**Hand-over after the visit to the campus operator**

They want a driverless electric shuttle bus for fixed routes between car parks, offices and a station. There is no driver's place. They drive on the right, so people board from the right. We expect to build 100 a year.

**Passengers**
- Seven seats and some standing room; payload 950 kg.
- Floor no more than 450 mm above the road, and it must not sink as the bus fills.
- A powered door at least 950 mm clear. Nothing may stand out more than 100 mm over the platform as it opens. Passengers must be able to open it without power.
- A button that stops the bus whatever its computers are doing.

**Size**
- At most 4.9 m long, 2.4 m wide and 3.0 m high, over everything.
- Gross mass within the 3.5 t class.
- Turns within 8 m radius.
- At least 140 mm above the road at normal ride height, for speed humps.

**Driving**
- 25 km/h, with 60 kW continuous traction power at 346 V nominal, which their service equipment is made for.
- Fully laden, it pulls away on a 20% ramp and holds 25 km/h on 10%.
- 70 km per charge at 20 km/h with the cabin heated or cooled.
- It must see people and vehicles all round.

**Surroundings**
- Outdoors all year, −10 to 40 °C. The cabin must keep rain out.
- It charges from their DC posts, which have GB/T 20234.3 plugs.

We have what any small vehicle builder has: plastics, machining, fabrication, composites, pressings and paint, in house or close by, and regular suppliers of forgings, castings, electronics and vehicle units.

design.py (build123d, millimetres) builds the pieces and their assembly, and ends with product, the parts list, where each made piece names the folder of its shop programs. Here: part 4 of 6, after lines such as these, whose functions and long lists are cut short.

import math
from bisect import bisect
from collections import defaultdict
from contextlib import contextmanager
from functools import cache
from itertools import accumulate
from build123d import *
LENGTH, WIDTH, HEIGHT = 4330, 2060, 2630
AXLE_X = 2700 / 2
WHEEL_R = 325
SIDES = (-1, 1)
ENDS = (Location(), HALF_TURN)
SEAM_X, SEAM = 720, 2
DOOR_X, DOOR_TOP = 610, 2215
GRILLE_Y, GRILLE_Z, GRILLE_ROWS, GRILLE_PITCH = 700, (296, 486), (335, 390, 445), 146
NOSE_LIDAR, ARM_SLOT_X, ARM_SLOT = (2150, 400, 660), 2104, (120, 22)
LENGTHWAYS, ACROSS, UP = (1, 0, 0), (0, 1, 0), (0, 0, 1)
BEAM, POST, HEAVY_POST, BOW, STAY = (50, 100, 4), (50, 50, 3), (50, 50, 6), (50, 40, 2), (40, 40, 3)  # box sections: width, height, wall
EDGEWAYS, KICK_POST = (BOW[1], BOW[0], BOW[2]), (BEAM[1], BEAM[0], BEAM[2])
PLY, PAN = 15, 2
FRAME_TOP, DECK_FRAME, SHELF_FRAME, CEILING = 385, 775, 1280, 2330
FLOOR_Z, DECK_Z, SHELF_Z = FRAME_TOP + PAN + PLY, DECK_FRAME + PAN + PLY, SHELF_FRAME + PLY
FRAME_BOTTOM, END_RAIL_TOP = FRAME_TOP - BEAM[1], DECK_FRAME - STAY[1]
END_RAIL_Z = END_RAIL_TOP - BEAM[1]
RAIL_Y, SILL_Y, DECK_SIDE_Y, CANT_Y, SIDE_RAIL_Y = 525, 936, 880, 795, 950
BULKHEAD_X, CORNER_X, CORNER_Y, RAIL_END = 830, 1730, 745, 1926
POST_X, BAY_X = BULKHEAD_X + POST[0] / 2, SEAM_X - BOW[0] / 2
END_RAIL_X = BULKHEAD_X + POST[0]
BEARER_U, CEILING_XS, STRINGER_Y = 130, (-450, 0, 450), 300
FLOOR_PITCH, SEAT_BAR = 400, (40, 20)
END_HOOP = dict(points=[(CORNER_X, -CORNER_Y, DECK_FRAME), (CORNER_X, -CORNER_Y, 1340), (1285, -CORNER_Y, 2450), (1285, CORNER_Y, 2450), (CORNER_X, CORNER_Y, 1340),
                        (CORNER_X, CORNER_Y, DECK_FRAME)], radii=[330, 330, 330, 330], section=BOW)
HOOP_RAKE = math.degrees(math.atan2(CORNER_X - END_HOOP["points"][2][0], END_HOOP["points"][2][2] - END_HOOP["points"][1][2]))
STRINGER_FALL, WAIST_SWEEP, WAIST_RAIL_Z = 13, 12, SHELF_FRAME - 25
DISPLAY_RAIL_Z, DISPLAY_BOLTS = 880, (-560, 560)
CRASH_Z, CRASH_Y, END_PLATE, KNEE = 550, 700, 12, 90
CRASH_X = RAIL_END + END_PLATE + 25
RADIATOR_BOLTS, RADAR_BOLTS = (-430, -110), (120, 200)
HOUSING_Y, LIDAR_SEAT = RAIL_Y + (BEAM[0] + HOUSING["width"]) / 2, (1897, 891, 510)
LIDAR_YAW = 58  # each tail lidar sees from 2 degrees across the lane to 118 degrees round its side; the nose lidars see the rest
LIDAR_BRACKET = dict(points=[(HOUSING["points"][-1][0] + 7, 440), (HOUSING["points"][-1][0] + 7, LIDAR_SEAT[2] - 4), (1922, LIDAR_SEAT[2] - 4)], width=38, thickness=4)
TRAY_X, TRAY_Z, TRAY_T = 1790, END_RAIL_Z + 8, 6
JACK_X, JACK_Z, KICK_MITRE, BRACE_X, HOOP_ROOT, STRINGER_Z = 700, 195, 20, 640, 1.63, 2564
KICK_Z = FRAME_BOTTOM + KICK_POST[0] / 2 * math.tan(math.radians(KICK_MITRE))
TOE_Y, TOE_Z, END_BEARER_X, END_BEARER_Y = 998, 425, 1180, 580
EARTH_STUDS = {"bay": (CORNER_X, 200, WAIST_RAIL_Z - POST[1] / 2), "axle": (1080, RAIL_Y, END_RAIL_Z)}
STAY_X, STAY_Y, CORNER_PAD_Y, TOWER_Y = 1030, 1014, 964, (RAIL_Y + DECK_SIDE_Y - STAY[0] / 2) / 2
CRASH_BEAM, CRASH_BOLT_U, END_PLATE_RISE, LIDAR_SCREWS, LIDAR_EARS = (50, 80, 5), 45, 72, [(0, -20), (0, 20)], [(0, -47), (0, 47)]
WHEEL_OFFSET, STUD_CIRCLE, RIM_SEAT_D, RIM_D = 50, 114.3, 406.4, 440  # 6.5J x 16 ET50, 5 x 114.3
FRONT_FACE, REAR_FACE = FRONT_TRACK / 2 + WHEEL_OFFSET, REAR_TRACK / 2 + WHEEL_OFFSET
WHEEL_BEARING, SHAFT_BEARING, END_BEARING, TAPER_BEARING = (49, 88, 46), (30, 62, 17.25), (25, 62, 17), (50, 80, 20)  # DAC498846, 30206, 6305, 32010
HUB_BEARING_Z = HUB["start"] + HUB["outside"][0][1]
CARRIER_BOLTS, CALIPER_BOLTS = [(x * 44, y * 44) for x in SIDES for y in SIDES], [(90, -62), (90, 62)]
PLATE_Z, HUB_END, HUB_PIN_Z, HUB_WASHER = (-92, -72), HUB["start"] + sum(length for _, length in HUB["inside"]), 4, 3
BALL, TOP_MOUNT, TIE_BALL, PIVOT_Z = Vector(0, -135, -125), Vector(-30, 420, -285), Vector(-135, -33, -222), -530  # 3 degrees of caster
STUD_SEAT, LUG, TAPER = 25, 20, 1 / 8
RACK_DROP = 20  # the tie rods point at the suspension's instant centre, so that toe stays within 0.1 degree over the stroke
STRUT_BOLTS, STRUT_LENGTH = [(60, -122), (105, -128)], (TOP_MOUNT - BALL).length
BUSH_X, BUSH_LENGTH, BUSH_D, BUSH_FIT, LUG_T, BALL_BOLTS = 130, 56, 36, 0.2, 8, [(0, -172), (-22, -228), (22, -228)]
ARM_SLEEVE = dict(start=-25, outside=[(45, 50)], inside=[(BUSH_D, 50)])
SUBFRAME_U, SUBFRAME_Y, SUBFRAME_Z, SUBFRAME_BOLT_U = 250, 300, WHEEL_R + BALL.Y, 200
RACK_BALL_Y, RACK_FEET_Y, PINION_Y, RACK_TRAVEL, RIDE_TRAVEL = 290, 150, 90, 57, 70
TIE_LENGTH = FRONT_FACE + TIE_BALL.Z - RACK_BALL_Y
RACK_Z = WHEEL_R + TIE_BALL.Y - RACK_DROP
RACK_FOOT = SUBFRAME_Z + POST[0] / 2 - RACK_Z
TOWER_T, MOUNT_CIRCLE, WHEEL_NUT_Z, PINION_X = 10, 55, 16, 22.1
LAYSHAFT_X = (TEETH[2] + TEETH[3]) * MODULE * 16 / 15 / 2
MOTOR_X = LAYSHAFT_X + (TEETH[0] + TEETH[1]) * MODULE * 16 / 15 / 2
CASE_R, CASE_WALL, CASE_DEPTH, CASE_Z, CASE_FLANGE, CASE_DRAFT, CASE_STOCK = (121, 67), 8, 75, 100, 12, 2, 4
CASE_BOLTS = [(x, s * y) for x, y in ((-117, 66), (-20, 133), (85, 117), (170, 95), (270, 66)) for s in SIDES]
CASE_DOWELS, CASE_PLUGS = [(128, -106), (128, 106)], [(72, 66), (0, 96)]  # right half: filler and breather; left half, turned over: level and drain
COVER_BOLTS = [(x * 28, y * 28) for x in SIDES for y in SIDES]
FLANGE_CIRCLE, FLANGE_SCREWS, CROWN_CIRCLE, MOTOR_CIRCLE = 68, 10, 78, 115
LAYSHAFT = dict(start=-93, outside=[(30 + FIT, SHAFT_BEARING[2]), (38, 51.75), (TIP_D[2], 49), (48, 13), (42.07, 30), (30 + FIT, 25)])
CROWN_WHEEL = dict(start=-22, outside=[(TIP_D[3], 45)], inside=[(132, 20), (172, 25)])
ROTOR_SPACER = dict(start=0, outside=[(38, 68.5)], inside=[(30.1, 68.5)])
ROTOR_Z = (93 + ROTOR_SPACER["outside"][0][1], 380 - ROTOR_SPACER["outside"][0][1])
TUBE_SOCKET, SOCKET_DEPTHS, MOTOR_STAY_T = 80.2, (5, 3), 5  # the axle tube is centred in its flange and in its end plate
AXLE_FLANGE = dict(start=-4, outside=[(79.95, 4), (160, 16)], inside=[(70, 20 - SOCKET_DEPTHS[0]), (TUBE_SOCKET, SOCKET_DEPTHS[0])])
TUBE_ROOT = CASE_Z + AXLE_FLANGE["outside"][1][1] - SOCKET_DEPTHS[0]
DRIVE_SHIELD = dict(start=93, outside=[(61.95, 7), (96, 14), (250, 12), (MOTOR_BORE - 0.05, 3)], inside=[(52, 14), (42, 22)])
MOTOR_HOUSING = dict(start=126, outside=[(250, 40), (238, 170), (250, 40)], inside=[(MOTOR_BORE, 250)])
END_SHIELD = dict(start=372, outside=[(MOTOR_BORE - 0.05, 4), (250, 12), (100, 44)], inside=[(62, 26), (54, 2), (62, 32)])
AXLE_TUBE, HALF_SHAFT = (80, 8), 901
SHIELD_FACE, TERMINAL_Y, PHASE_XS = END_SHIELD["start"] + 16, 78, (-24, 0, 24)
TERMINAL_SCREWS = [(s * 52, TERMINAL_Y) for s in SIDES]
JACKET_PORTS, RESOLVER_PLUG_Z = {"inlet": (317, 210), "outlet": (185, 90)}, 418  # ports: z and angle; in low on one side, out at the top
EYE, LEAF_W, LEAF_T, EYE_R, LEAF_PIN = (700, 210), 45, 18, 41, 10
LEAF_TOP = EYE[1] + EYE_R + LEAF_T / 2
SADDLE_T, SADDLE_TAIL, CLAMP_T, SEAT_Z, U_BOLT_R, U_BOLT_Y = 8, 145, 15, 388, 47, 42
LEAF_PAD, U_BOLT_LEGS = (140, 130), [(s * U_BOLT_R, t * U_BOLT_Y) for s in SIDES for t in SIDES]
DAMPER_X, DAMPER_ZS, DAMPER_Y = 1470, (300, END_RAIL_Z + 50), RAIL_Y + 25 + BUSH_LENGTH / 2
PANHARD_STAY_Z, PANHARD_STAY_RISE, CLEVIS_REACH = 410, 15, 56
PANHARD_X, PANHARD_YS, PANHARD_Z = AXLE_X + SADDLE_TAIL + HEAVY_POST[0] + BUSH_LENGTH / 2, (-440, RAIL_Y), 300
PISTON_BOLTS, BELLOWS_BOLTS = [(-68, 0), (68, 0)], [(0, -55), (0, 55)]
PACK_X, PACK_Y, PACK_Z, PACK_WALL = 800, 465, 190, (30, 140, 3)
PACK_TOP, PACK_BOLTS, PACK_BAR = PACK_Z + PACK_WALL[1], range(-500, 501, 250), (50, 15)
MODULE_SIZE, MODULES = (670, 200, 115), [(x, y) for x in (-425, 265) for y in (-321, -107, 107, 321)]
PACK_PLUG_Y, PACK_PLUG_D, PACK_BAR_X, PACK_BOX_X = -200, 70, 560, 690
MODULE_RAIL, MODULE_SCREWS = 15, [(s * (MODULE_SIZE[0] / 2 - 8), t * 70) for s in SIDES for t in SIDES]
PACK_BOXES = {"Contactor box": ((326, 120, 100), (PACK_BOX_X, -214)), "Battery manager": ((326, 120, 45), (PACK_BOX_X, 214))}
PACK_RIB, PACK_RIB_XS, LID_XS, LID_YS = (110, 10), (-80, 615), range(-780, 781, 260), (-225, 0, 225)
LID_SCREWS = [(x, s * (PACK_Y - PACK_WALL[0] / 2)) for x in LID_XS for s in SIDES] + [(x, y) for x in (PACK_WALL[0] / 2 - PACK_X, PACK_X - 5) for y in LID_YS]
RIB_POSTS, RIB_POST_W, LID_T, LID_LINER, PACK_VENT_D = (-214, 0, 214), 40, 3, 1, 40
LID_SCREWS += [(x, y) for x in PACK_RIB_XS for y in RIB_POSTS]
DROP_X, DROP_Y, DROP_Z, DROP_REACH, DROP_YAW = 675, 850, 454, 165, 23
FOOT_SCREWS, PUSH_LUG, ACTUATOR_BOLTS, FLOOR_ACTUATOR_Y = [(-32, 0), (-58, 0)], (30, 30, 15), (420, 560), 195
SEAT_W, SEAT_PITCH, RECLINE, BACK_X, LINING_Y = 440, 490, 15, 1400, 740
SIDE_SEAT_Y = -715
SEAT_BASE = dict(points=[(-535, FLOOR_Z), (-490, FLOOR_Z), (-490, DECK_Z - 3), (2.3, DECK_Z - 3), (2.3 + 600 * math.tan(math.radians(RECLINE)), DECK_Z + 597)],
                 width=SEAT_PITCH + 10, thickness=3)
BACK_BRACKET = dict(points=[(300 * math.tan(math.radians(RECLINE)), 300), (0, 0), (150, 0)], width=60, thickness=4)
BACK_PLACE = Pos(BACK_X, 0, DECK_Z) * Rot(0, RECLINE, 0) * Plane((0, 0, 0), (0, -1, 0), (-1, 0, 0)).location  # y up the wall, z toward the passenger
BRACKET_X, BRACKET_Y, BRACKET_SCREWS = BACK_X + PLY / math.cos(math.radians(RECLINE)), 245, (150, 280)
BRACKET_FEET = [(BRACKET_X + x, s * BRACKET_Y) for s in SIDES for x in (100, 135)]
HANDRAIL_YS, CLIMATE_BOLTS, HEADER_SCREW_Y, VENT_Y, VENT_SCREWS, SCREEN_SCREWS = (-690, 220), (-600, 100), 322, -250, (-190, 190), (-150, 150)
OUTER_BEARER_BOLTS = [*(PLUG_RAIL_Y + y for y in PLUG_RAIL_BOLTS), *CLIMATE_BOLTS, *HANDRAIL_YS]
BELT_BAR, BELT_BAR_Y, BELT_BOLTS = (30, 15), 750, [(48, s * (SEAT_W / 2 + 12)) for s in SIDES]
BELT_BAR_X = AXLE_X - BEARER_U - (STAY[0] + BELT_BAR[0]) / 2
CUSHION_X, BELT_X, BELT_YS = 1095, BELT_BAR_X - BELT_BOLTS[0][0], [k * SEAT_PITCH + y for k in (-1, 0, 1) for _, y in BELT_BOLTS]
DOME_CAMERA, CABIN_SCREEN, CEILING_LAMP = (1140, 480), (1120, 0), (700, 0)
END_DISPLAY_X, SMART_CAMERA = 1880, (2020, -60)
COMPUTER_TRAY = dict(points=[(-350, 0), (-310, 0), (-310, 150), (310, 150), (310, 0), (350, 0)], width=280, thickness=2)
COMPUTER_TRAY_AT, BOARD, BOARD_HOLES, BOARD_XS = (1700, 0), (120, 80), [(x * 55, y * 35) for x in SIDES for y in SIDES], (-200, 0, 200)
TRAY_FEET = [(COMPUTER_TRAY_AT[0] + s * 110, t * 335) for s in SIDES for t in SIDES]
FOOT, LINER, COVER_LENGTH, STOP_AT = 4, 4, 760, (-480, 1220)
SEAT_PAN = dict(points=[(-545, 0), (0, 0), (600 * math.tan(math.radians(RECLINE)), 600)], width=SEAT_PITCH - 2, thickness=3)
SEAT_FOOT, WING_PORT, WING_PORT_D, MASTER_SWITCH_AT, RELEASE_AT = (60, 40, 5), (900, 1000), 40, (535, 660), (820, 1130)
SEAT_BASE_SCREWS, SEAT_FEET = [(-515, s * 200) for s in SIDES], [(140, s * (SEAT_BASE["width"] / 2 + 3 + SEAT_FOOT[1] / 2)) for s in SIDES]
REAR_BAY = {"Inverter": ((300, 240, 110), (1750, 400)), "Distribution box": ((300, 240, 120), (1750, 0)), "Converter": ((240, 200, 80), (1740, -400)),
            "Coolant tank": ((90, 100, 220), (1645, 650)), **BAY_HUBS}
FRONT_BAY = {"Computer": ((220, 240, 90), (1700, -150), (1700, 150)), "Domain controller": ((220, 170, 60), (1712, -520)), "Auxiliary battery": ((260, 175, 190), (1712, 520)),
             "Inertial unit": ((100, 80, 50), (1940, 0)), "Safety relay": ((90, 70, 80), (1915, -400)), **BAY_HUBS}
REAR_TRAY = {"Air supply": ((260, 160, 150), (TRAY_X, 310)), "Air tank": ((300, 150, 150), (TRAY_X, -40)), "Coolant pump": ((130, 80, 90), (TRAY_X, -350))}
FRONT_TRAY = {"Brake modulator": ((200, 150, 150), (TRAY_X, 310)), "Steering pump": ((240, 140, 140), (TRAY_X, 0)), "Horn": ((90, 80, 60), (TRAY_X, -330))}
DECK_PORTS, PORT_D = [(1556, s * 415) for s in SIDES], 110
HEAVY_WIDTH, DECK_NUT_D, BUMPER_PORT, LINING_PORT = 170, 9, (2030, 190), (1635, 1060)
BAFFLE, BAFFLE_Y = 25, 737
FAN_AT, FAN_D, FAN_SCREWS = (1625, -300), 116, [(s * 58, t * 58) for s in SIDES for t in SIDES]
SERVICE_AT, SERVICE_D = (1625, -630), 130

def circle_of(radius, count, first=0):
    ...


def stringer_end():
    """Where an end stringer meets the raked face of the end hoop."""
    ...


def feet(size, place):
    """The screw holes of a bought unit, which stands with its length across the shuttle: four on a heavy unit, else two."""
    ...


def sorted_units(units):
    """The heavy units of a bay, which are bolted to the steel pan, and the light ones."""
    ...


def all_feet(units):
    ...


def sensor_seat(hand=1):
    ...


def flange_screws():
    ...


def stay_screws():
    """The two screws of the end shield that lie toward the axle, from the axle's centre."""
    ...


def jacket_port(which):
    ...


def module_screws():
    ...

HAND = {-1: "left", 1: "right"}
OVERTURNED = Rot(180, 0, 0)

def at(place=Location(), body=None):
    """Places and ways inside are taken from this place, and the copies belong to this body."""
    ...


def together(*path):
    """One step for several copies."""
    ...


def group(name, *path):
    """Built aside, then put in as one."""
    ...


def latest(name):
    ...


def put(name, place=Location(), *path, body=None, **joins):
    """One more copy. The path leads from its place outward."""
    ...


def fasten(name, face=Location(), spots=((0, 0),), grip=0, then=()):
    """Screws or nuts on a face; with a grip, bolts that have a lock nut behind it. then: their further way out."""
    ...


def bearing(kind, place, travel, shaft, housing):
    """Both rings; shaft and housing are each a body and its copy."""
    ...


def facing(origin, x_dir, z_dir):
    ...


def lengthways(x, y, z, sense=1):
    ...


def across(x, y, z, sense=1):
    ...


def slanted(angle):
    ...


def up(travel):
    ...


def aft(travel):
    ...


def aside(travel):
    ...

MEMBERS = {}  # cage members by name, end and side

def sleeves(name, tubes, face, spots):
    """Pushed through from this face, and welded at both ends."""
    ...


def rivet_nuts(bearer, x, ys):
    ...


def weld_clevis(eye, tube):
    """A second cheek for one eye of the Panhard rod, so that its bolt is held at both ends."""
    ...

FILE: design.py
def weld_floor():
    middle, under = FRAME_TOP - BEAM[1] / 2, FRAME_TOP - STAY[1] / 2
    rear = MEMBERS["cross beam", 0] = put("Cross beam", across(POST_X, -SILL_Y - BEAM[0] / 2, middle))
    with together(up(200)):
        rails = {y: put("Floor rail", lengthways(-BULKHEAD_X, y, middle), weld=rear) for y in (-SILL_Y, -RAIL_Y, RAIL_Y, SILL_Y)}
    MEMBERS["cross beam", 1] = put("Cross beam", across(-POST_X, -SILL_Y - BEAM[0] / 2, middle), up(200), weld=rails.values())
    bearers, outriggers = {}, {}
    for x in (-FLOOR_PITCH, 0, FLOOR_PITCH):
        with together(up(200)):
            bearers[x] = put("Floor bearer", across(x, BEAM[0] / 2 - RAIL_Y, under), weld=(rails[-RAIL_Y], rails[RAIL_Y]))
            for s in SIDES:
                outriggers[x, s] = put("Outrigger", across(x, s * (RAIL_Y + BEAM[0] / 2), under, s), weld=(rails[s * RAIL_Y], rails[s * SILL_Y]))
    with together(up(200)):
        for t in SIDES:
            for (u, _), tubes in ((SEAT_BASE_SCREWS[0], (bearers[0], bearers[t * FLOOR_PITCH])), (SEAT_FEET[0], (outriggers[0, -1], outriggers[t * FLOOR_PITCH, -1]))):
                put("Seat bar", lengthways(t * STAY[0] / 2, SIDE_SEAT_Y - u, FRAME_TOP - SEAT_BAR[1] / 2, t), weld=tubes)
    for s in SIDES:
        rail, sill = MEMBERS["rail", s], MEMBERS["sill", s] = rails[s * RAIL_Y], rails[s * SILL_Y]
        with together(up(-200)):
            put("Pack bar", lengthways(-PACK_BAR_X, s * RAIL_Y, FRAME_BOTTOM - PACK_BAR[1] / 2), weld=rail)
            for t in SIDES:
                put("Leaf hanger", across(EYE[0], s * RAIL_Y + t * BEAM[0] / 2, EYE[1], t), weld=rail)
            post = put("Jack post", Pos(JACK_X, s * SILL_Y, JACK_Z) * Rot(0, 0, 90), weld=sill)
        put("Jack foot", Pos(JACK_X, s * SILL_Y, JACK_Z) * OVERTURNED, up(-100), weld=post)
    MEMBERS["pan"] = put("Floor pan", Pos(0, 0, FRAME_TOP), up(100), weld=(rails[-RAIL_Y], rails[RAIL_Y], *bearers.values(), *outriggers.values()))


def weld_end(e):
    """The raised frame over one axle."""
    level = DECK_FRAME - STAY[1] / 2
    with together(up(400)):
        posts = {y: put("Post", Pos(POST_X, y, FRAME_TOP), weld=MEMBERS["cross beam", e]) for y in (-DECK_SIDE_Y, -RAIL_Y, RAIL_Y, DECK_SIDE_Y)}
    beam = MEMBERS["deck beam", e] = put("Deck beam", across(POST_X, -DECK_SIDE_Y - POST[0] / 2, level), up(100), weld=posts.values())
    with together(up(200)):
        rails = {s: put("End rail", lengthways(END_RAIL_X, s * RAIL_Y, END_RAIL_Z + BEAM[1] / 2), weld=posts[s * RAIL_Y]) for s in SIDES}
    end_beam = MEMBERS["end beam", e] = put("Deck end beam", across(CORNER_X, -CORNER_PAD_Y, level), up(100), weld=rails.values())
    with together(up(100)):
        sides = {s: put("Deck side", lengthways(END_RAIL_X, s * DECK_SIDE_Y, level), weld=(beam, end_beam)) for s in SIDES}
    with together(up(100)):
        bearers = [put("Deck bearer", across(AXLE_X + t * BEARER_U, STAY[0] / 2 - DECK_SIDE_Y, level), weld=[*rails.values(), *sides.values()]) for t in SIDES]
    put("Belt bar", across(BELT_BAR_X, -BELT_BAR_Y, DECK_FRAME - BELT_BAR[1] / 2), up(100), weld=bearers[0])
    put(("Rear tray", "Front tray")[e], Pos(TRAY_X, 0, TRAY_Z + TRAY_T) * OVERTURNED, up(-500), weld=rails.values())
    for s in SIDES:
        y, out = s * RAIL_Y, aside(s * 600)
        put("Kick post", Pos(END_RAIL_X + KICK_POST[0] / 2, y, KICK_Z), up(-500), weld=(posts[y], rails[s], MEMBERS["cross beam", e]))
        MEMBERS["toe", e, s] = put("Toe stay", across(POST_X, s * (DECK_SIDE_Y + POST[0] / 2), TOE_Z, s), out, weld=posts[s * DECK_SIDE_Y])
        end_plate = put("End plate", lengthways(RAIL_END, y, CRASH_Z + END_PLATE_RISE), aft(100), weld=rails[s])
        put("Crash knee", facing((RAIL_END - KNEE, y, END_RAIL_Z), (1, 0, 1), (1, 0, -1)), (-100, 0, -400), weld=(rails[s], end_plate))
        MEMBERS["stay", e, s] = put("Flare stay", across(STAY_X, s * (DECK_SIDE_Y + STAY[0] / 2), level, s), out, weld=sides[s])
        housing = put("Wheel housing", Pos(0, s * HOUSING_Y), up(-600), weld=(sides[s], rails[s]))
        if e:
            put("Strut tower", Pos(AXLE_X, s * TOWER_Y, DECK_FRAME) * (OVERTURNED if s < 0 else Pos(0, 0, -TOWER_T)), up(100), weld=(*bearers, sides[s]))
            sleeves("Subframe sleeve", rails[s], Pos(AXLE_X, y, END_RAIL_Z), [(t * SUBFRAME_BOLT_U, 0) for t in SIDES])
        else:
            put("Lidar bracket", Pos(0, s * LIDAR_SEAT[1]), out, weld=housing)
            put("Spring plate", Pos(AXLE_X, y, END_RAIL_Z - SADDLE_T), up(-500), weld=rails[s])
            sleeves("Eye sleeve", rails[s], across(DAMPER_X, y - s * BEAM[0] / 2, DAMPER_ZS[1], s), [(0, 0)])
    if not e:
        x, (cos, sin) = PANHARD_X + BUSH_LENGTH / 2 + POST[0] / 2, slanted(PANHARD_STAY_RISE)
        hanger = put("Panhard hanger", Pos(x, PANHARD_YS[1], PANHARD_Z - 30), up(-500), weld=rails[1])
        sleeves("Eye sleeve", hanger, lengthways(x - POST[0] / 2, PANHARD_YS[1], PANHARD_Z), [(0, 0)])
        weld_clevis(facing((PANHARD_X, PANHARD_YS[1], PANHARD_Z), UP, (-1, 0, 0)), hanger)
        put("Panhard stay", facing((x, RAIL_Y - POST[0] / 2, PANHARD_STAY_Z), (0, sin, cos), (0, -cos, sin)), up(-600), weld=(hanger, rails[-1]))


def weld_cabin():
    ceiling, sills = CEILING + STAY[1] / 2, [MEMBERS["sill", s] for s in SIDES]
    with together(up(500)):
        hoops = MEMBERS["hoops"] = [put("Main hoop", end * Pos(SEAM_X, 0, HOOP_ROOT), weld=sills) for end in ENDS]
    with together(up(400)):
        cants = [put("Roof rail", lengthways(-BAY_X, s * CANT_Y, ceiling), weld=hoops) for s in SIDES]
    with together(up(400)):
        MEMBERS["ceiling"] = [put("Ceiling bearer", across(x, STAY[0] / 2 - CANT_Y, ceiling), weld=cants) for x in CEILING_XS]
    for x, bearer in zip(CEILING_XS, MEMBERS["ceiling"]):
        sleeves("Ceiling sleeve", bearer, Pos(x, 0, CEILING), [(0, y) for y in (OUTER_BEARER_BOLTS if x else ACTUATOR_BOLTS)])
        rivet_nuts(bearer, x, [HEADER_SCREW_Y, *(VENT_Y + y for y in VENT_SCREWS)])
    with together(up(100)):
        for s in SIDES:
            put("Roof rail", lengthways(-BAY_X, s * STRINGER_Y, STRINGER_Z), weld=hoops)
    with together(aside(-200)):
        MEMBERS["side rails"] = [put("Side rail", lengthways(-BAY_X, -SIDE_RAIL_Y, z), weld=hoops) for z in (DISPLAY_RAIL_Z, SHELF_FRAME - BOW[1] / 2)]
    sleeves("Display sleeve", MEMBERS["side rails"][0], Pos(0, -SIDE_RAIL_Y, DISPLAY_RAIL_Z - BOW[1] / 2), [(x, 0) for x in DISPLAY_BOLTS])
    with together(aside(-200)):
        for t in SIDES:
            put("Side brace", facing((t * BRACE_X, 5 - SIDE_RAIL_Y, FRAME_TOP), (-t, 0, -1), (-t, 0, 1)), weld=(sills[0], MEMBERS["side rails"][0]))
    for e, end in enumerate(ENDS):
        with at(end):
            hoop = MEMBERS["end hoop", e] = put("End hoop", Location(), aft(900), weld=MEMBERS["end beam", e])
            MEMBERS["waist beam", e] = put("Waist beam", across(CORNER_X, BOW[1] / 2 - CORNER_Y, WAIST_RAIL_Z), aft(400), weld=hoop)
            (cos, sin), (along, inward), (x, z), root = slanted(STRINGER_FALL), slanted(WAIST_SWEEP), stringer_end(), SEAM_X + BOW[0] / 2
            drops = []
            for s in SIDES:
                put("End stringer", facing((root, s * STRINGER_Y, z + (x - root) * sin / cos), (sin, 0, cos), (cos, 0, -sin)), aside(s * 900), weld=(hoop, hoops[e]))
                drops.append(put("Bearer drop", Pos(END_BEARER_X, s * STRINGER_Y, CEILING + STAY[1]), up(-300), weld=latest("End stringer")))
                MEMBERS["waist rail", e, s] = put("Waist rail", facing((root, s * SIDE_RAIL_Y, WAIST_RAIL_Z), (inward, s * along, 0), (along, -s * inward, 0)), aside(s * 400),
                                                  weld=(hoop, hoops[e]))
            MEMBERS["end bearer", e] = put("End bearer", across(END_BEARER_X, -END_BEARER_Y, ceiling), up(-300), weld=drops)
            rivet_nuts(MEMBERS["end bearer", e], END_BEARER_X, SCREEN_SCREWS)
    for spot, member in zip(EARTH_STUDS.values(), (MEMBERS["waist beam", 0], "End rail-2")):
        hang("Earth stud", Pos(spot) * OVERTURNED, 100, weld=member)
        fasten("Nut M8", Pos(spot) * OVERTURNED * Pos(0, 0, 6))


def fit_hub(name, wheel, brake):
    """Hub, bearing and brake on the plate of one corner."""
    with group(f"{name} hub unit", up(200)):
        carrier = put("Hub carrier")
        inner, _ = bearing("Wheel", Pos(0, 0, HUB_BEARING_Z), -100, (wheel, ()), (None, carrier))
        with at(body=wheel):
            with group(f"{name} hub", up(100)):
                hub = put("Hub", press=inner)
                with together(up(-130)):
                    for spot in circle_of(STUD_CIRCLE / 2, 5):
                        put("Wheel stud", Pos(*spot), press=hub)
            put("Hub washer", Pos(0, 0, HUB_BEARING_Z), up(-40))
            put("Hub nut", Pos(0, 0, HUB_BEARING_Z - HUB_WASHER), up(-40))
    inboard = Pos(0, 0, PLATE_Z[0]) * OVERTURNED
    for spot in CARRIER_BOLTS:
        fasten("Bolt M12x35", inboard, [spot], then=[aside(6 * spot[1])])
    put("Brake disc", Location(), up(100), body=wheel)
    put(brake, Location(), aft(100), up(250))
    fasten("Bolt M12x35", inboard, CALIPER_BOLTS)


def corner(x, face, s):
    return facing((x, s * face, WHEEL_R), (-1, 0, 0), (0, s, 0))


def front(point, s):
    """A point of the right front corner's own frame, on either side of the shuttle."""
    x, y, z = point
    return Vector(-AXLE_X - x, s * (FRONT_FACE + z), WHEEL_R + y)


RACK = Pos(-AXLE_X - TIE_BALL.X, 0, RACK_Z)


def fit_front_axle():
    for s, side in HAND.items():
        with together(up(-800)):
            put("Strut mount", Pos(front(TOP_MOUNT, s)) * ENDS[s < 0])
            put("Strut bellows", Plane(front(BALL, s), z_dir=front(TOP_MOUNT, s) - front(BALL, s)).location, body=f"{side} strut")
            put(f"{side.title()} strut body", corner(-AXLE_X, FRONT_FACE, s), body=f"{side} knuckle")
        fasten("Nut M10", Pos(*tuple(front(TOP_MOUNT, s))[:2], DECK_FRAME) * ENDS[s < 0], circle_of(MOUNT_CIRCLE, 3, 90))
        with at(corner(-AXLE_X, FRONT_FACE, s), f"{side} knuckle"):
            with group(f"{side} knuckle", up(400)):
                knuckle = put(f"{side.title()} knuckle")
                hang("Wheel sensor", sensor_seat(s), 120, press=knuckle)
                fit_hub(f"front {side}", f"front {side} wheel", "Front caliper")
            fasten("Bolt M12x55", Plane.YZ.offset(17).location, [(s * y, z) for y, z in STRUT_BOLTS], 34, [up(220)])
    with group("front subframe", up(-700)):
        with at(Pos(-AXLE_X, 0, SUBFRAME_Z)):
            tubes = {-1: put("Subframe cross tube", across(-SUBFRAME_U, -RAIL_Y - POST[0] / 2, 0))}
            with together(up(100)):
                sides = {s: put("Subframe side tube", lengthways(POST[0] / 2 - SUBFRAME_U, s * SUBFRAME_Y, 0), weld=tubes[-1]) for s in SIDES}
            tubes[1] = put("Subframe cross tube", across(SUBFRAME_U, -RAIL_Y - POST[0] / 2, 0), up(100), weld=sides.values())
            bearer = put("Rack bearer", across(-TIE_BALL.X, POST[0] / 2 - SUBFRAME_Y, (POST[0] - STAY[0]) / 2), up(100), weld=sides.values())
            sleeves("Rack sleeve", bearer, Pos(-TIE_BALL.X, 0, POST[0] / 2 - STAY[0]), [(0, s * RACK_FEET_Y) for s in SIDES])
            for s in SIDES:
                for t in SIDES:
                    upright = put("Subframe upright", Pos(t * SUBFRAME_U, s * RAIL_Y, POST[0] / 2), up(500), weld=tubes[t])
                    put("Subframe pad", Pos(t * (SUBFRAME_U - 25), s * RAIL_Y, END_RAIL_Z - SADDLE_T - SUBFRAME_Z) * ENDS[t < 0], up(50), weld=upright)
                    with together(up(-100)):
                        for u in SIDES:
                            put("Arm lug", lengthways(t * BUSH_X + u * (BUSH_LENGTH + LUG_T) / 2 - s * LUG_T / 2, s * (FRONT_FACE + PIVOT_Z), 0, s), weld=sides[s])
        for s, side in HAND.items():
            with at(across(-AXLE_X, s * FRONT_FACE, WHEEL_R, s)):
                pivots = [facing((t * BUSH_X, BALL.Y, PIVOT_Z), ACROSS, (-t, 0, 0)) for t in SIDES]
                with at(body=f"{side} arm"), group(f"{side} arm", up(300)):
                    arm = put("Lower arm", Pos(0, BALL.Y + 5) * Rot(90, 0, 0))
                    for pivot in pivots:
                        with at(pivot):
                            sleeve = put("Bush sleeve", Location(), up(-100), weld=arm)
                            put("Bush", Location(), up(-100), press=sleeve)
                    with together(aside(-120)):
                        put("Ball joint")
                        put("Ball stud", Pos(BALL) * Rot(-90, 0, 0), body=f"{side} knuckle", press=latest(f"{side.title()} knuckle"))
                    fasten("Bolt M12x40", Pos(0, BALL.Y - 15) * Rot(90, 0, 0), BALL_BOLTS, 20)
                for pivot in pivots:
                    fasten("Bolt M14x100", pivot * Pos(0, 0, BUSH_LENGTH / 2 + LUG_T), grip=BUSH_LENGTH + 2 * LUG_T)
        with at(RACK):
            with together(up(500)):
                put("Rack housing")
                put("Rack bar", body="rack")
                put("Steering servo", Pos(PINION_X, PINION_Y))
                put("Steering pinion", Pos(PINION_X, PINION_Y), body="pinion")
                for s, side in HAND.items():
                    put("Tie rod", Pos(0, s * RACK_BALL_Y) * ENDS[s < 0], body=f"{side} tie rod")
                    put("Tie rod stud", Pos(0, s * (RACK_BALL_Y + TIE_LENGTH), RACK_DROP), body=f"{side} knuckle", press=latest(f"{side.title()} knuckle"))
            fasten("Bolt M12x55", Pos(0, 0, RACK_FOOT - STAY[0]) * OVERTURNED, [(0, s * RACK_FEET_Y) for s in SIDES])
    mounts = [(t * SUBFRAME_BOLT_U, s * RAIL_Y) for s in SIDES for t in SIDES]
    fasten("Bolt M14x130", Pos(-AXLE_X, 0, END_RAIL_TOP), mounts, then=[up(50), aft(-1200)])
    fasten("Nut M14", Pos(-AXLE_X, 0, END_RAIL_Z - SADDLE_T) * OVERTURNED, mounts)
    for s, side in HAND.items():
        with at(Pos(0, 0, STUD_SEAT + LUG), f"{side} knuckle"):
            for ball in (BALL, TIE_BALL):
                fasten("Nut M16", Pos(front(ball, s)), then=[aft(100), aside(s * 400)] * (ball is TIE_BALL))


AXLE = across(AXLE_X, 0, WHEEL_R)


def build_gear_train():
    with at(body="differential"):
        with together():
            carrier = put("Differential")
            for s, side in HAND.items():
                put("Side gear", OVERTURNED if s < 0 else Location(), body=f"rear {side} wheel")
        put("Crown wheel", Location(), up(160))
        fasten("Screw M10x30", Pos(0, 0, CROWN_WHEEL["start"] - 12) * OVERTURNED, circle_of(CROWN_CIRCLE, 8))
    rings = [bearing("Taper", half * Pos(0, 0, CASE_DEPTH), 60, ("differential", carrier), (None, ()))[1] for half in (OVERTURNED, Location())]
    seat = Pos(0, 0, -LAYSHAFT["start"] - SHAFT_BEARING[2])
    with at(Pos(LAYSHAFT_X, 0)), group("layshaft", aft(200)):
        with at(body="layshaft"):
            shaft = put("Layshaft")
            put("Lay key", Location(), aft(40))
            put("Lay wheel", Location(), up(80), press=shaft)
            put("Lay spacer", Location(), up(40))
        rings += [bearing("Shaft", half * seat, 40, ("layshaft", shaft), (None, ()))[1] for half in (OVERTURNED, Location())]
    with at(Pos(MOTOR_X, 0)), group("rotor shaft", aft(200)):
        shaft = put("Rotor shaft", body="rotor")
        rings += [bearing("Shaft", half * seat, 360, ("rotor", shaft), (None, ()))[1] for half in (OVERTURNED, Location())]
    return rings


def build_motor():
    shield_bolts, length = circle_of(MOTOR_CIRCLE, 6, 30), up(350)
    put("Rotor spacer", Pos(0, 0, DRIVE_SHIELD["start"]), length, body="rotor", glue="Rotor shaft-1")
    put("Rotor key", Location(), aft(40), body="rotor")
    with group("stator pack", length):
        housing = put("Motor housing")
        jacket = put("Water jacket", Location(), length, weld=housing)
        for which in JACKET_PORTS:
            hang("Hose nipple", jacket_port(which), 40, weld=jacket)
        put("Stator", Location(), length, press=housing)
        shield = put("Drive shield", Location(), up(-40))
        put("Motor seal", Pos(0, 0, CASE_Z), up(-40), press=shield)
        fasten("Screw M8x25", Pos(0, 0, MOTOR_HOUSING["start"] - 12) * OVERTURNED, shield_bolts)
    fasten("Screw M8x45", Pos(0, 0, MOTOR_HOUSING["start"] + 3), COVER_BOLTS)
    with at(body="rotor"):
        put("Rotor", Location(), length)
        put("Rotor spacer", Pos(0, 0, ROTOR_Z[1]), length, glue="Rotor shaft-1")
    with at(Pos(0, 0, ROTOR_Z[1] + ROTOR_SPACER["outside"][0][1])):
        _, outer = bearing("End", Location(), 60, ("rotor", "Rotor shaft-1"), (None, ()))
        put("Resolver rotor", Pos(0, 0, END_BEARING[2]), up(40), body="rotor")
        put("Shaft nut", Pos(0, 0, END_BEARING[2] + 16) * OVERTURNED, up(40), body="rotor")
    shield = put("End shield", Location(), up(80), press=outer)
    with at(Pos(0, 0, END_SHIELD["start"])):
        fasten("Screw M8x25", Pos(0, 0, 16), shield_bolts[:2] + shield_bolts[4:])
        put("Resolver stator", Pos(0, 0, 28), up(60), glue=shield)
        put("Bearing cover", Pos(0, 0, 60), up(40))
        fasten("Bolt M8x20", Pos(0, 0, 67), COVER_BOLTS)
    put("Terminal box", Pos(0, TERMINAL_Y, SHIELD_FACE), up(80))
    fasten("Screw M6x16", Pos(0, 0, SHIELD_FACE + FOOT), TERMINAL_SCREWS)
    hang("Resolver socket", lengthways(-END_SHIELD["outside"][-1][0] / 2, 0, RESOLVER_PLUG_Z, -1), 120)


def weld_axle_tube(s):
    """Built where it will stand: flange, tube, saddle and hub plate."""
    flange = put("Axle flange", corner(AXLE_X, CASE_Z, s))
    tube = put("Axle tube", corner(AXLE_X, TUBE_ROOT, s), aside(s * 50), weld=flange)
    if s > 0:
        put("Motor stay", corner(AXLE_X, SHIELD_FACE, s), aside(500), weld=tube)
    cheeks = [put("Saddle cheek", across(AXLE_X, s * (RAIL_Y + t * (BEAM[0] - SADDLE_T) / 2) + SADDLE_T / 2, WHEEL_R, -1), aside(s * 400), weld=tube) for t in SIDES]
    sleeves("Eye sleeve", cheeks, across(DAMPER_X, s * (RAIL_Y - BEAM[0] / 2), DAMPER_ZS[0], s), [(0, 0)])
    pad = put("Leaf pad", Pos(AXLE_X, s * RAIL_Y, LEAF_TOP), up(-60), weld=cheeks)
    put("Leaf pin", Pos(AXLE_X, s * RAIL_Y, LEAF_TOP + SADDLE_T) * OVERTURNED, up(-60), press=pad)
    put("Spring seat", Pos(AXLE_X, s * RAIL_Y, SEAT_Z - SADDLE_T), up(60), weld=cheeks)
    put("Axle end", corner(AXLE_X, REAR_FACE, s), aside(s * 50), weld=tube)
    if s < 0:
        bracket = put("Panhard bracket", across(AXLE_X + SADDLE_TAIL + HEAVY_POST[0] / 2, PANHARD_YS[0] + 30, PANHARD_Z, -1), aft(50), weld=cheeks)
        sleeves("Eye sleeve", bracket, lengthways(PANHARD_X - BUSH_LENGTH / 2, PANHARD_YS[0], PANHARD_Z, -1), [(0, 0)])
        weld_clevis(facing((PANHARD_X, PANHARD_YS[0], PANHARD_Z), (0, -1, 0), LENGTHWAYS), bracket)


def fit_rear_axle():
    with at(body="rear axle"), group("drive axle", up(-700)):
        with at(AXLE):
            rings = build_gear_train()
            for k, half in enumerate((OVERTURNED, Location())):
                with at(half):
                    case = put("Gear case", Location(), up(450), press=rings[k::2])
                    put("Shim", Pos(0, 0, CASE_DEPTH + TAPER_BEARING[2]), up(40))
                    for x in (LAYSHAFT_X, MOTOR_X)[:2 - k]:
                        put("Shaft shim", Pos(x, 0, -LAYSHAFT["start"]), up(40))
                        put("Bearing cover", Pos(x, 0, CASE_Z), up(40))
                        fasten("Bolt M8x20", Pos(x, 0, CASE_Z + 7), COVER_BOLTS)
                    for spot in CASE_DOWELS * (1 - k):
                        put("Dowel", Pos(*spot, -10), up(-450), press=case)
            fasten("Screw M8x40", OVERTURNED * Pos(0, 0, CASE_FLANGE), CASE_BOLTS, 2 * CASE_FLANGE)
            with at(Pos(MOTOR_X, 0)):
                build_motor()
        for s, side in HAND.items():
            with group(f"{side} axle tube", aside(s * 400)):
                weld_axle_tube(s)
                put("Axle seal", corner(AXLE_X, CASE_Z - 3, s), aside(-s * 30), press=latest("Axle flange"))
                hang("Wheel sensor", corner(AXLE_X, REAR_FACE, s) * sensor_seat(), 250, press=latest("Axle end"))
            for u, v in flange_screws():
                fasten("Screw M12x40", corner(AXLE_X, CASE_Z + AXLE_FLANGE["outside"][1][1], s), [(u, v)], then=[aside(math.copysign(250, v))])
            if s > 0:
                fasten("Screw M8x30", corner(AXLE_X, SHIELD_FACE + MOTOR_STAY_T, s), stay_screws())
            with at(corner(AXLE_X, CASE_Z, s)), together(up(40)):
                for name, spot in zip(("Oil plug", "Breather" if s > 0 else "Oil plug"), CASE_PLUGS):
                    put(name, Pos(*spot))
            with at(corner(AXLE_X, REAR_FACE, s)):
                put("Half shaft", Pos(0, 0, HUB_END - HALF_SHAFT), up(HALF_SHAFT + 50), body=f"rear {side} wheel")
                fit_hub(f"rear {side}", f"rear {side} wheel", "Rear caliper")
                with at(body=f"rear {side} wheel"):
                    hang("Hub pin", across(0, 0, HUB_PIN_Z), 200, press=latest("Hub"))
            with at(Pos(0, s * RAIL_Y)):
                with together(up(400)):
                    for t in SIDES:
                        put("U bolt", Pos(AXLE_X, t * U_BOLT_Y, WHEEL_R))
                with group(f"{side} leaf", up(-150)):
                    leaf = put("Guide leaf", Pos(EYE[0], 0, EYE[1]))
                    put("Leaf bush", across(EYE[0], 0, EYE[1]), aside(80), press=leaf)
                clamp = Pos(AXLE_X, 0, LEAF_TOP - LEAF_T - CLAMP_T)
                put("Clamp plate", clamp, up(-150))
                fasten("Nut M14", clamp * OVERTURNED, U_BOLT_LEGS)
                with together(up(300)):
                    put("Spring piston", Pos(AXLE_X, 0, SEAT_Z))
                    put("Spring bellows", Pos(AXLE_X, 0, END_RAIL_Z - SADDLE_T), body="frame")
                fasten("Bolt M10x16", Pos(AXLE_X, 0, SEAT_Z + 6), PISTON_BOLTS)
    for s, side in HAND.items():
        fasten("Bolt M14x80", across(EYE[0], s * (RAIL_Y + BEAM[0] / 2 + 5), EYE[1], s), grip=BEAM[0] + 10)
        fasten("Bolt M10x20", Pos(AXLE_X, s * RAIL_Y, END_RAIL_Z), BELLOWS_BOLTS)
    for s, side in HAND.items():
        with at(Pos(DAMPER_X, s * DAMPER_Y, DAMPER_ZS[0])), together(up(-600)):
            put("Damper tube", body=f"{side} damper")
            put("Damper rod", body=f"{side} damper rod")
            for z, body in zip(DAMPER_ZS, ("rear axle", "frame")):
                put("Damper sleeve", across(0, 0, z - DAMPER_ZS[0]), body=body)
        for z, body in zip(DAMPER_ZS, ("rear axle", "frame")):
            with at(body=body):
                fasten("Bolt M14x130", across(DAMPER_X, s * (DAMPER_Y + BUSH_LENGTH / 2), z, s), grip=BUSH_LENGTH + BEAM[0])
    with at(Pos(PANHARD_X, 0, PANHARD_Z)):
        with at(body="Panhard rod"), group("Panhard rod", up(-300)):
            tube = put("Panhard rod", across(0, PANHARD_YS[0] + ARM_SLEEVE["outside"][0][0] / 2, 0))
            for y in PANHARD_YS:
                sleeve = put("Bush sleeve", lengthways(0, y, 0), aft(100), weld=tube)
                put("Bush", lengthways(0, y, 0), aft(100), press=sleeve)
        fasten("Bolt M14x140", lengthways(BUSH_LENGTH / 2 + POST[0], PANHARD_YS[1], 0))
        fasten("Nut M14", lengthways(-BUSH_LENGTH / 2 - SADDLE_T, PANHARD_YS[1], 0, -1), then=[aside(25), up(-10), aft(300)])
        with at(body="rear axle"):
            fasten("Bolt M14x140", lengthways(BUSH_LENGTH / 2 + SADDLE_T, PANHARD_YS[0], 0), grip=BUSH_LENGTH + HEAVY_POST[0] + SADDLE_T)

def fit_battery():
    wall, middle, hung = PACK_WALL[0], PACK_Z + PACK_WALL[1] / 2, FRAME_BOTTOM - PACK_BAR[1]
    with group("traction battery", up(-300)):
        floor = put("Pack floor", Pos(0, 0, PACK_Z) * OVERTURNED)
        walls = [put("Pack side", lengthways(-PACK_X, s * (PACK_Y - wall / 2), middle), up(200), weld=floor) for s in SIDES]
        for s, side in zip(SIDES, walls):
            put("Pack flange", facing((s * PACK_BAR_X, s * PACK_Y, hung), (0, s, 0), (-s, 0, 0)), aside(s * 100), weld=side)
        walls += [put(name, place, up(200), weld=(floor, *walls[:2])) for name, place in
                  (("Pack front", across(wall / 2 - PACK_X, wall - PACK_Y, middle)), ("Pack plug wall", lengthways(PACK_X - 10, 0, middle)))]
        for x in PACK_RIB_XS:
            put("Pack rib", lengthways(x - PACK_RIB[1] / 2, 0, PACK_Z + PACK_RIB[0] / 2), up(200), weld=(floor, *walls[:2]))
        with together(up(200)):
            for x in sorted({x for x, _ in module_screws() + all_feet(PACK_BOXES)}):
                put("Module rail", across(x, wall - PACK_Y, PACK_Z + MODULE_RAIL / 2), weld=floor)
        put("Pack plug", lengthways(PACK_X, PACK_PLUG_Y, middle - 25), aft(60), glue=walls[3])
        put("Pack vent", lengthways(PACK_X, -PACK_PLUG_Y, middle - 25), aft(60), glue=walls[3])
        with together(up(200)):
            for spot in MODULES:
                put("Cell module", Pos(*spot, PACK_Z))
        fasten("Screw M6x100", Pos(0, 0, PACK_Z + MODULE_SIZE[2] - 8), module_screws())
        with at(Pos(0, 0, PACK_Z + MODULE_RAIL)):
            fit_units(PACK_BOXES, "Screw M6x12", up(200))
        with group("pack lid", up(50)):  # on a film of butyl sealant that is not drawn
            lid = put("Pack lid", Pos(0, 0, PACK_TOP))
            put("Lid liner", Pos(0, 0, PACK_TOP - LID_LINER), up(-50), glue=lid)
        fasten("Tapping screw 4.8x16", Pos(0, 0, PACK_TOP + LID_T), LID_SCREWS)
    fasten("Bolt M12x20", Pos(0, 0, hung - 6) * OVERTURNED, [(x, s * RAIL_Y) for x in PACK_BOLTS for s in SIDES])


def fit_units(units, screw, *path):
    for name, (size, *places) in units.items():
        for place in places:
            put(name, Pos(*place), *path)
            fasten(screw, Pos(0, 0, FOOT), feet(size, place))


def lidar_seat(s):
    return Pos(LIDAR_SEAT[0], s * LIDAR_SEAT[1], LIDAR_SEAT[2]) * Rot(0, 0, s * LIDAR_YAW)


def fit_end_equipment(e):
    with at(Pos(0, 0, TRAY_Z) * OVERTURNED):
        fit_units((REAR_TRAY, FRONT_TRAY)[e], "Screw M6x12", up(600))
    for s in SIDES * (not e):
        seat = lidar_seat(s)
        put("Corner lidar", seat, aft(300))
        fasten("Screw M5x12", seat * OVERTURNED * Pos(0, 0, LIDAR_BRACKET["thickness"]), LIDAR_SCREWS)
    bolts = [(s * RAIL_Y + t * CRASH_BOLT_U, 0) for s in SIDES for t in SIDES]
    with at(Pos(CRASH_X, 0, CRASH_Z)):
        with group(f"{END_NAMES[e]} crash beam", aft(200)):
            beam = MEMBERS["crash beam", e] = put("Crash beam", across(0, -CRASH_Y, 0))
            sleeves("Crash sleeve", beam, lengthways(-CRASH_BEAM[0] / 2, 0, 0), bolts)
            sleeves("Cooler sleeve", beam, Pos(0, 0, -CRASH_BEAM[1] / 2), [(0, y) for y in RADIATOR_BOLTS + RADAR_BOLTS])
            if not e:
                eye = Pos(0, 0, GRILLE_ROWS[0] + 5 - CRASH_Z)
                post = put("Tow post", eye, up(-50), weld=beam)
                put("Tow eye", eye * OVERTURNED, up(-50), weld=post)
            for s in SIDES * e:
                put("Lidar arm", Pos(-CRASH_X, s * NOSE_LIDAR[1], -CRASH_Z), aft(50), weld=beam)
            for name, ys in ((("Radiator", "Condenser")[e], RADIATOR_BOLTS), ("Radar", RADAR_BOLTS)):
                put(name, Pos(0, 0, -CRASH_BEAM[1] / 2), up(-250))
                fasten("Bolt M8x90", Pos(0, 0, CRASH_BEAM[1] / 2), [(0, y) for y in ys])
        fasten("Bolt M12x80", lengthways(CRASH_BEAM[0] / 2, 0, 0), bolts, CRASH_BEAM[0] + END_PLATE)


def fit_seat(screw, grip, *path):
    sheet = SEAT_PAN["thickness"]
    pan = put("Seat pan", Pos(BACK_X, 0, DECK_Z), *path)
    put("Seat belt", Pos(BELT_X, 0, DECK_Z + sheet), *path)
    fasten(screw, Pos(BELT_X, 0, DECK_Z + sheet + FOOT), BELT_BOLTS, grip, [up(80), aft(-240), up(700)])
    put("Seat cushion", Pos(CUSHION_X, 0, DECK_Z + sheet), *path, glue=pan)
    put("Seat back", BACK_PLACE * Pos(0, 140, sheet), *path, glue=pan)


def fit_bench(e):
    """Deck, equipment bay and three seats at one end; large boards come in through the doorway."""
    doorway, tail, (heavy, light) = aside((1 - 2 * e) * WIDTH), aft(700), sorted_units((REAR_BAY, FRONT_BAY)[e])
    put("Floor board", Pos(0, 0, FLOOR_Z) * OVERTURNED if e else Pos(0, 0, FRAME_TOP + PAN), up(20), aft(-400), doorway, glue=MEMBERS["pan"])
    with group(f"{END_NAMES[e]} deck", up(30), aft(-1460), doorway):
        pan = put(("Rear deck pan", "Front deck pan")[e], Pos(0, 0, DECK_FRAME), glue=(MEMBERS["deck beam", e], MEMBERS["end beam", e]))
        with together(up(50)):
            for spot in all_feet(heavy):
                put("Deck nut", Pos(*spot, DECK_FRAME + PAN), crimp=pan)
        deck = MEMBERS["deck", e] = put(("Rear deck", "Front deck")[e], Pos(0, 0, DECK_FRAME + PAN), up(50), glue=pan)
        for spot in DECK_PORTS:
            hang("Deck grommet", Pos(*spot, DECK_Z), 50, press=deck)
        for s in SIDES:
            hang("Bumper grommet", Pos(BUMPER_PORT[0], s * BUMPER_PORT[1], DECK_Z), 50, press=deck)
    bulkhead = put("Bulkhead", lengthways(BULKHEAD_X - PAN, 0, 0), doorway, glue=MEMBERS["deck beam", e])
    for s in SIDES:
        hang("Wing grommet", lengthways(BULKHEAD_X - PAN, s * WING_PORT[0], WING_PORT[1], -1), 50, press=bulkhead)
    if not e:
        hang("Door release", lengthways(BULKHEAD_X - PAN, *RELEASE_AT, -1), 100, glue=bulkhead)
    else:
        hang("Inside button", lengthways(BULKHEAD_X - PAN, -RELEASE_AT[0], RELEASE_AT[1], -1), 300, glue=bulkhead)
    linings = [put("Side lining", across(0, s * (LINING_Y + 6) + 6, 0, -1), aside(-s * 30), aft(-1260), doorway, glue=deck) for s in SIDES]
    for s, lining in zip(SIDES, linings):
        hang("Deck grommet", across(LINING_PORT[0], s * LINING_Y, LINING_PORT[1], -s), 50, press=lining)
    with at(Pos(0, 0, DECK_Z)):
        fit_units(heavy, "Screw M6x30", up(100), tail)
        fit_units(light, "Tapping screw 4.8x16", up(100), tail)
        if e:
            with at(Pos(*COMPUTER_TRAY_AT) * Rot(0, 0, 90)), group("board tray", up(200), aside(-700)):
                shelf, top = put("Computer tray"), COMPUTER_TRAY["points"][2][1]
                for x in BOARD_XS:
                    with together(up(-200)):
                        for u, v in BOARD_HOLES:
                            put("Standoff", Pos(x + u, v, top), press=shelf)
                    put("Control board", Pos(x, 0, top + 10), up(40))
                    fasten("Screw M3x8", Pos(x, 0, top + 11.6), BOARD_HOLES)
            fasten("Tapping screw 4.8x16", Pos(0, 0, COMPUTER_TRAY["thickness"]), TRAY_FEET)
    with group(f"{END_NAMES[e]} back wall", aft(-1400), doorway):
        put("Back wall", BACK_PLACE * Pos(0, 0, -PLY), glue=linings)
        with together(aft(100)):
            for s in SIDES:
                put("Back bracket", Pos(BRACKET_X, s * BRACKET_Y, DECK_Z))
        fasten("Tapping screw 4.8x16", BACK_PLACE * Pos(0, 0, -PLY - BACK_BRACKET["thickness"]) * OVERTURNED, [(s * BRACKET_Y, -v) for s in SIDES for v in BRACKET_SCREWS])
    fasten("Tapping screw 4.8x16", Pos(0, 0, DECK_Z + BACK_BRACKET["thickness"]), BRACKET_FEET, then=[up(220)])
    shelves = MEMBERS["shelves", e] = [put("Shelf half", Pos(0, 0, SHELF_FRAME) if s < 0 else Pos(0, 0, SHELF_Z) * OVERTURNED, up(20), aside(-s * 300), aft(1600),
                                           glue=(MEMBERS["waist beam", e], MEMBERS["waist rail", e, s])) for s in SIDES]
    for s, shelf in zip(SIDES, shelves):
        put("Corner baffle", across(0, s * (BAFFLE_Y - BAFFLE / 2) + BAFFLE / 2, 0, -1), aft(400), glue=(MEMBERS["end hoop", e], deck))
        hang("Service cover", Pos(SERVICE_AT[0], -s * SERVICE_AT[1], SHELF_Z), 50, press=shelf)
        with at(Pos(FAN_AT[0], -s * FAN_AT[1], SHELF_Z)):
            put("Bay fan", Location(), up(100))
            fasten("Tapping screw 4.8x16", Pos(0, 0, FOOT), FAN_SCREWS)
    with together(aft(300)):
        put("End display", Pos(END_DISPLAY_X, 0, SHELF_Z), glue=shelves)
        if e:
            put("Smart camera", Pos(*SMART_CAMERA, SHELF_Z), glue=shelves[0])
    for k in (-1, 0, 1):
        with at(Pos(0, k * SEAT_PITCH)):
            fit_seat("Screw M10x40", 0, aft(-1200), doorway)
    (cos, sin), (x, _, z) = slanted(HOOP_RAKE), END_HOOP["points"][1]
    for s in SIDES:
        run = 80 + COVER_LENGTH * (s > 0)
        put("Pillar cover", facing((x - run * sin, s * (CORNER_Y - BOW[1] / 2), z + run * cos), (cos, 0, sin), (s * sin, 0, -s * cos)), aside(-s * 40), aft(900),
            glue=MEMBERS["end hoop", e])


def fit_cabin():
    ceiling, top = Pos(0, 0, CEILING) * OVERTURNED, Pos(0, 0, CEILING + STAY[1])
    put("Climate unit", top, aside(-1200))
    fasten("Screw M6x50", ceiling, [(x, -y) for x in CEILING_XS[::2] for y in CLIMATE_BOLTS])
    liner = put("Headliner", Pos(0, 0, CEILING - LINER), (0, 60, -500), aft(3600), glue=(*MEMBERS["ceiling"], MEMBERS["end bearer", 0], MEMBERS["end bearer", 1]))
    put("Vent panel", Pos(0, VENT_Y, CEILING - 2 * LINER), up(-300), aside(WIDTH))
    fasten("Screw M5x16", Pos(0, VENT_Y, CEILING - 2 * LINER) * OVERTURNED, [(x, y) for x in CEILING_XS for y in VENT_SCREWS])
    for y in HANDRAIL_YS:
        put("Handrail", Pos(0, y, CEILING), up(-200), aside(WIDTH))
        fasten("Screw M6x55", top, [(x, y) for x in CEILING_XS[::2]])
    for end in ENDS:
        with at(end * Pos(0, 0, CEILING - LINER)):
            with together(up(-300), aft(1700)):
                put("Cabin display", Pos(*CABIN_SCREEN) * Rot(0, 180, 0))
                for name, spot in (("Dome camera", DOME_CAMERA), ("Ceiling lamp", CEILING_LAMP)):
                    put(name, Pos(*spot) * Rot(0, 180, 0), glue=liner)
            fasten("Screw M5x16", Pos(END_BEARER_X, 0, -FOOT) * OVERTURNED, [(0, y) for y in SCREEN_SCREWS])
    put("Side display", Pos(0, -SIDE_RAIL_Y, DISPLAY_RAIL_Z + BOW[1] / 2), aside(-200))
    fasten("Bolt M8x50", Pos(0, -SIDE_RAIL_Y, DISPLAY_RAIL_Z - BOW[1] / 2) * OVERTURNED, [(x, 0) for x in DISPLAY_BOLTS])
    inside = BOW[0] / 2 + LINER - SIDE_RAIL_Y
    lining = put("Wall lining", across(0, inside, 0, -1), aside(WIDTH), glue=MEMBERS["side rails"])
    with together(aside(WIDTH)):
        put("Stop button", across(STOP_AT[0], inside, STOP_AT[1]), glue=lining)
        put("Glass hammer", across(-STOP_AT[0], inside, STOP_AT[1]), glue=lining)
    hang("Master switch", across(MASTER_SWITCH_AT[0], inside - LINER, MASTER_SWITCH_AT[1], -1), 200, glue=lining)
    put("Door tread", lengthways(-DOOR_X, SILL_Y, FRAME_TOP + PLY / 2), aside(200), glue=MEMBERS["sill", 1])
    seat = Pos(0, SIDE_SEAT_Y) * Rot(0, 0, -90)
    with at(seat), group("side seat", aft(-WIDTH)):
        base = put("Seat base")
        for s, foot in zip(SIDES, SEAT_FEET):
            cheek = put("Seat cheek", across(0, s * (SEAT_BASE["width"] / 2 + 1.5) + 1.5, 0, -1), aside(s * 50), weld=base)
            put("Seat foot", Pos(*foot, FLOOR_Z), aside(s * 50), weld=cheek)
        with at(Pos(-BACK_X, 0)):
            fit_seat("Screw M10x25", FOOT + SEAT_PAN["thickness"] + SEAT_BASE["thickness"], aft(-800))
    for spots, thickness in ((SEAT_BASE_SCREWS, SEAT_BASE["thickness"]), (SEAT_FEET, SEAT_FOOT[2])):
        fasten("Screw M10x35", seat * Pos(0, 0, FLOOR_Z + thickness), spots)


def under_drop_bar(t, depth):
    return Pos(t * DROP_X, DROP_Y, DROP_Z - depth) * (Pos(0, 0, -8) if t > 0 else Rot(0, 180, 0))
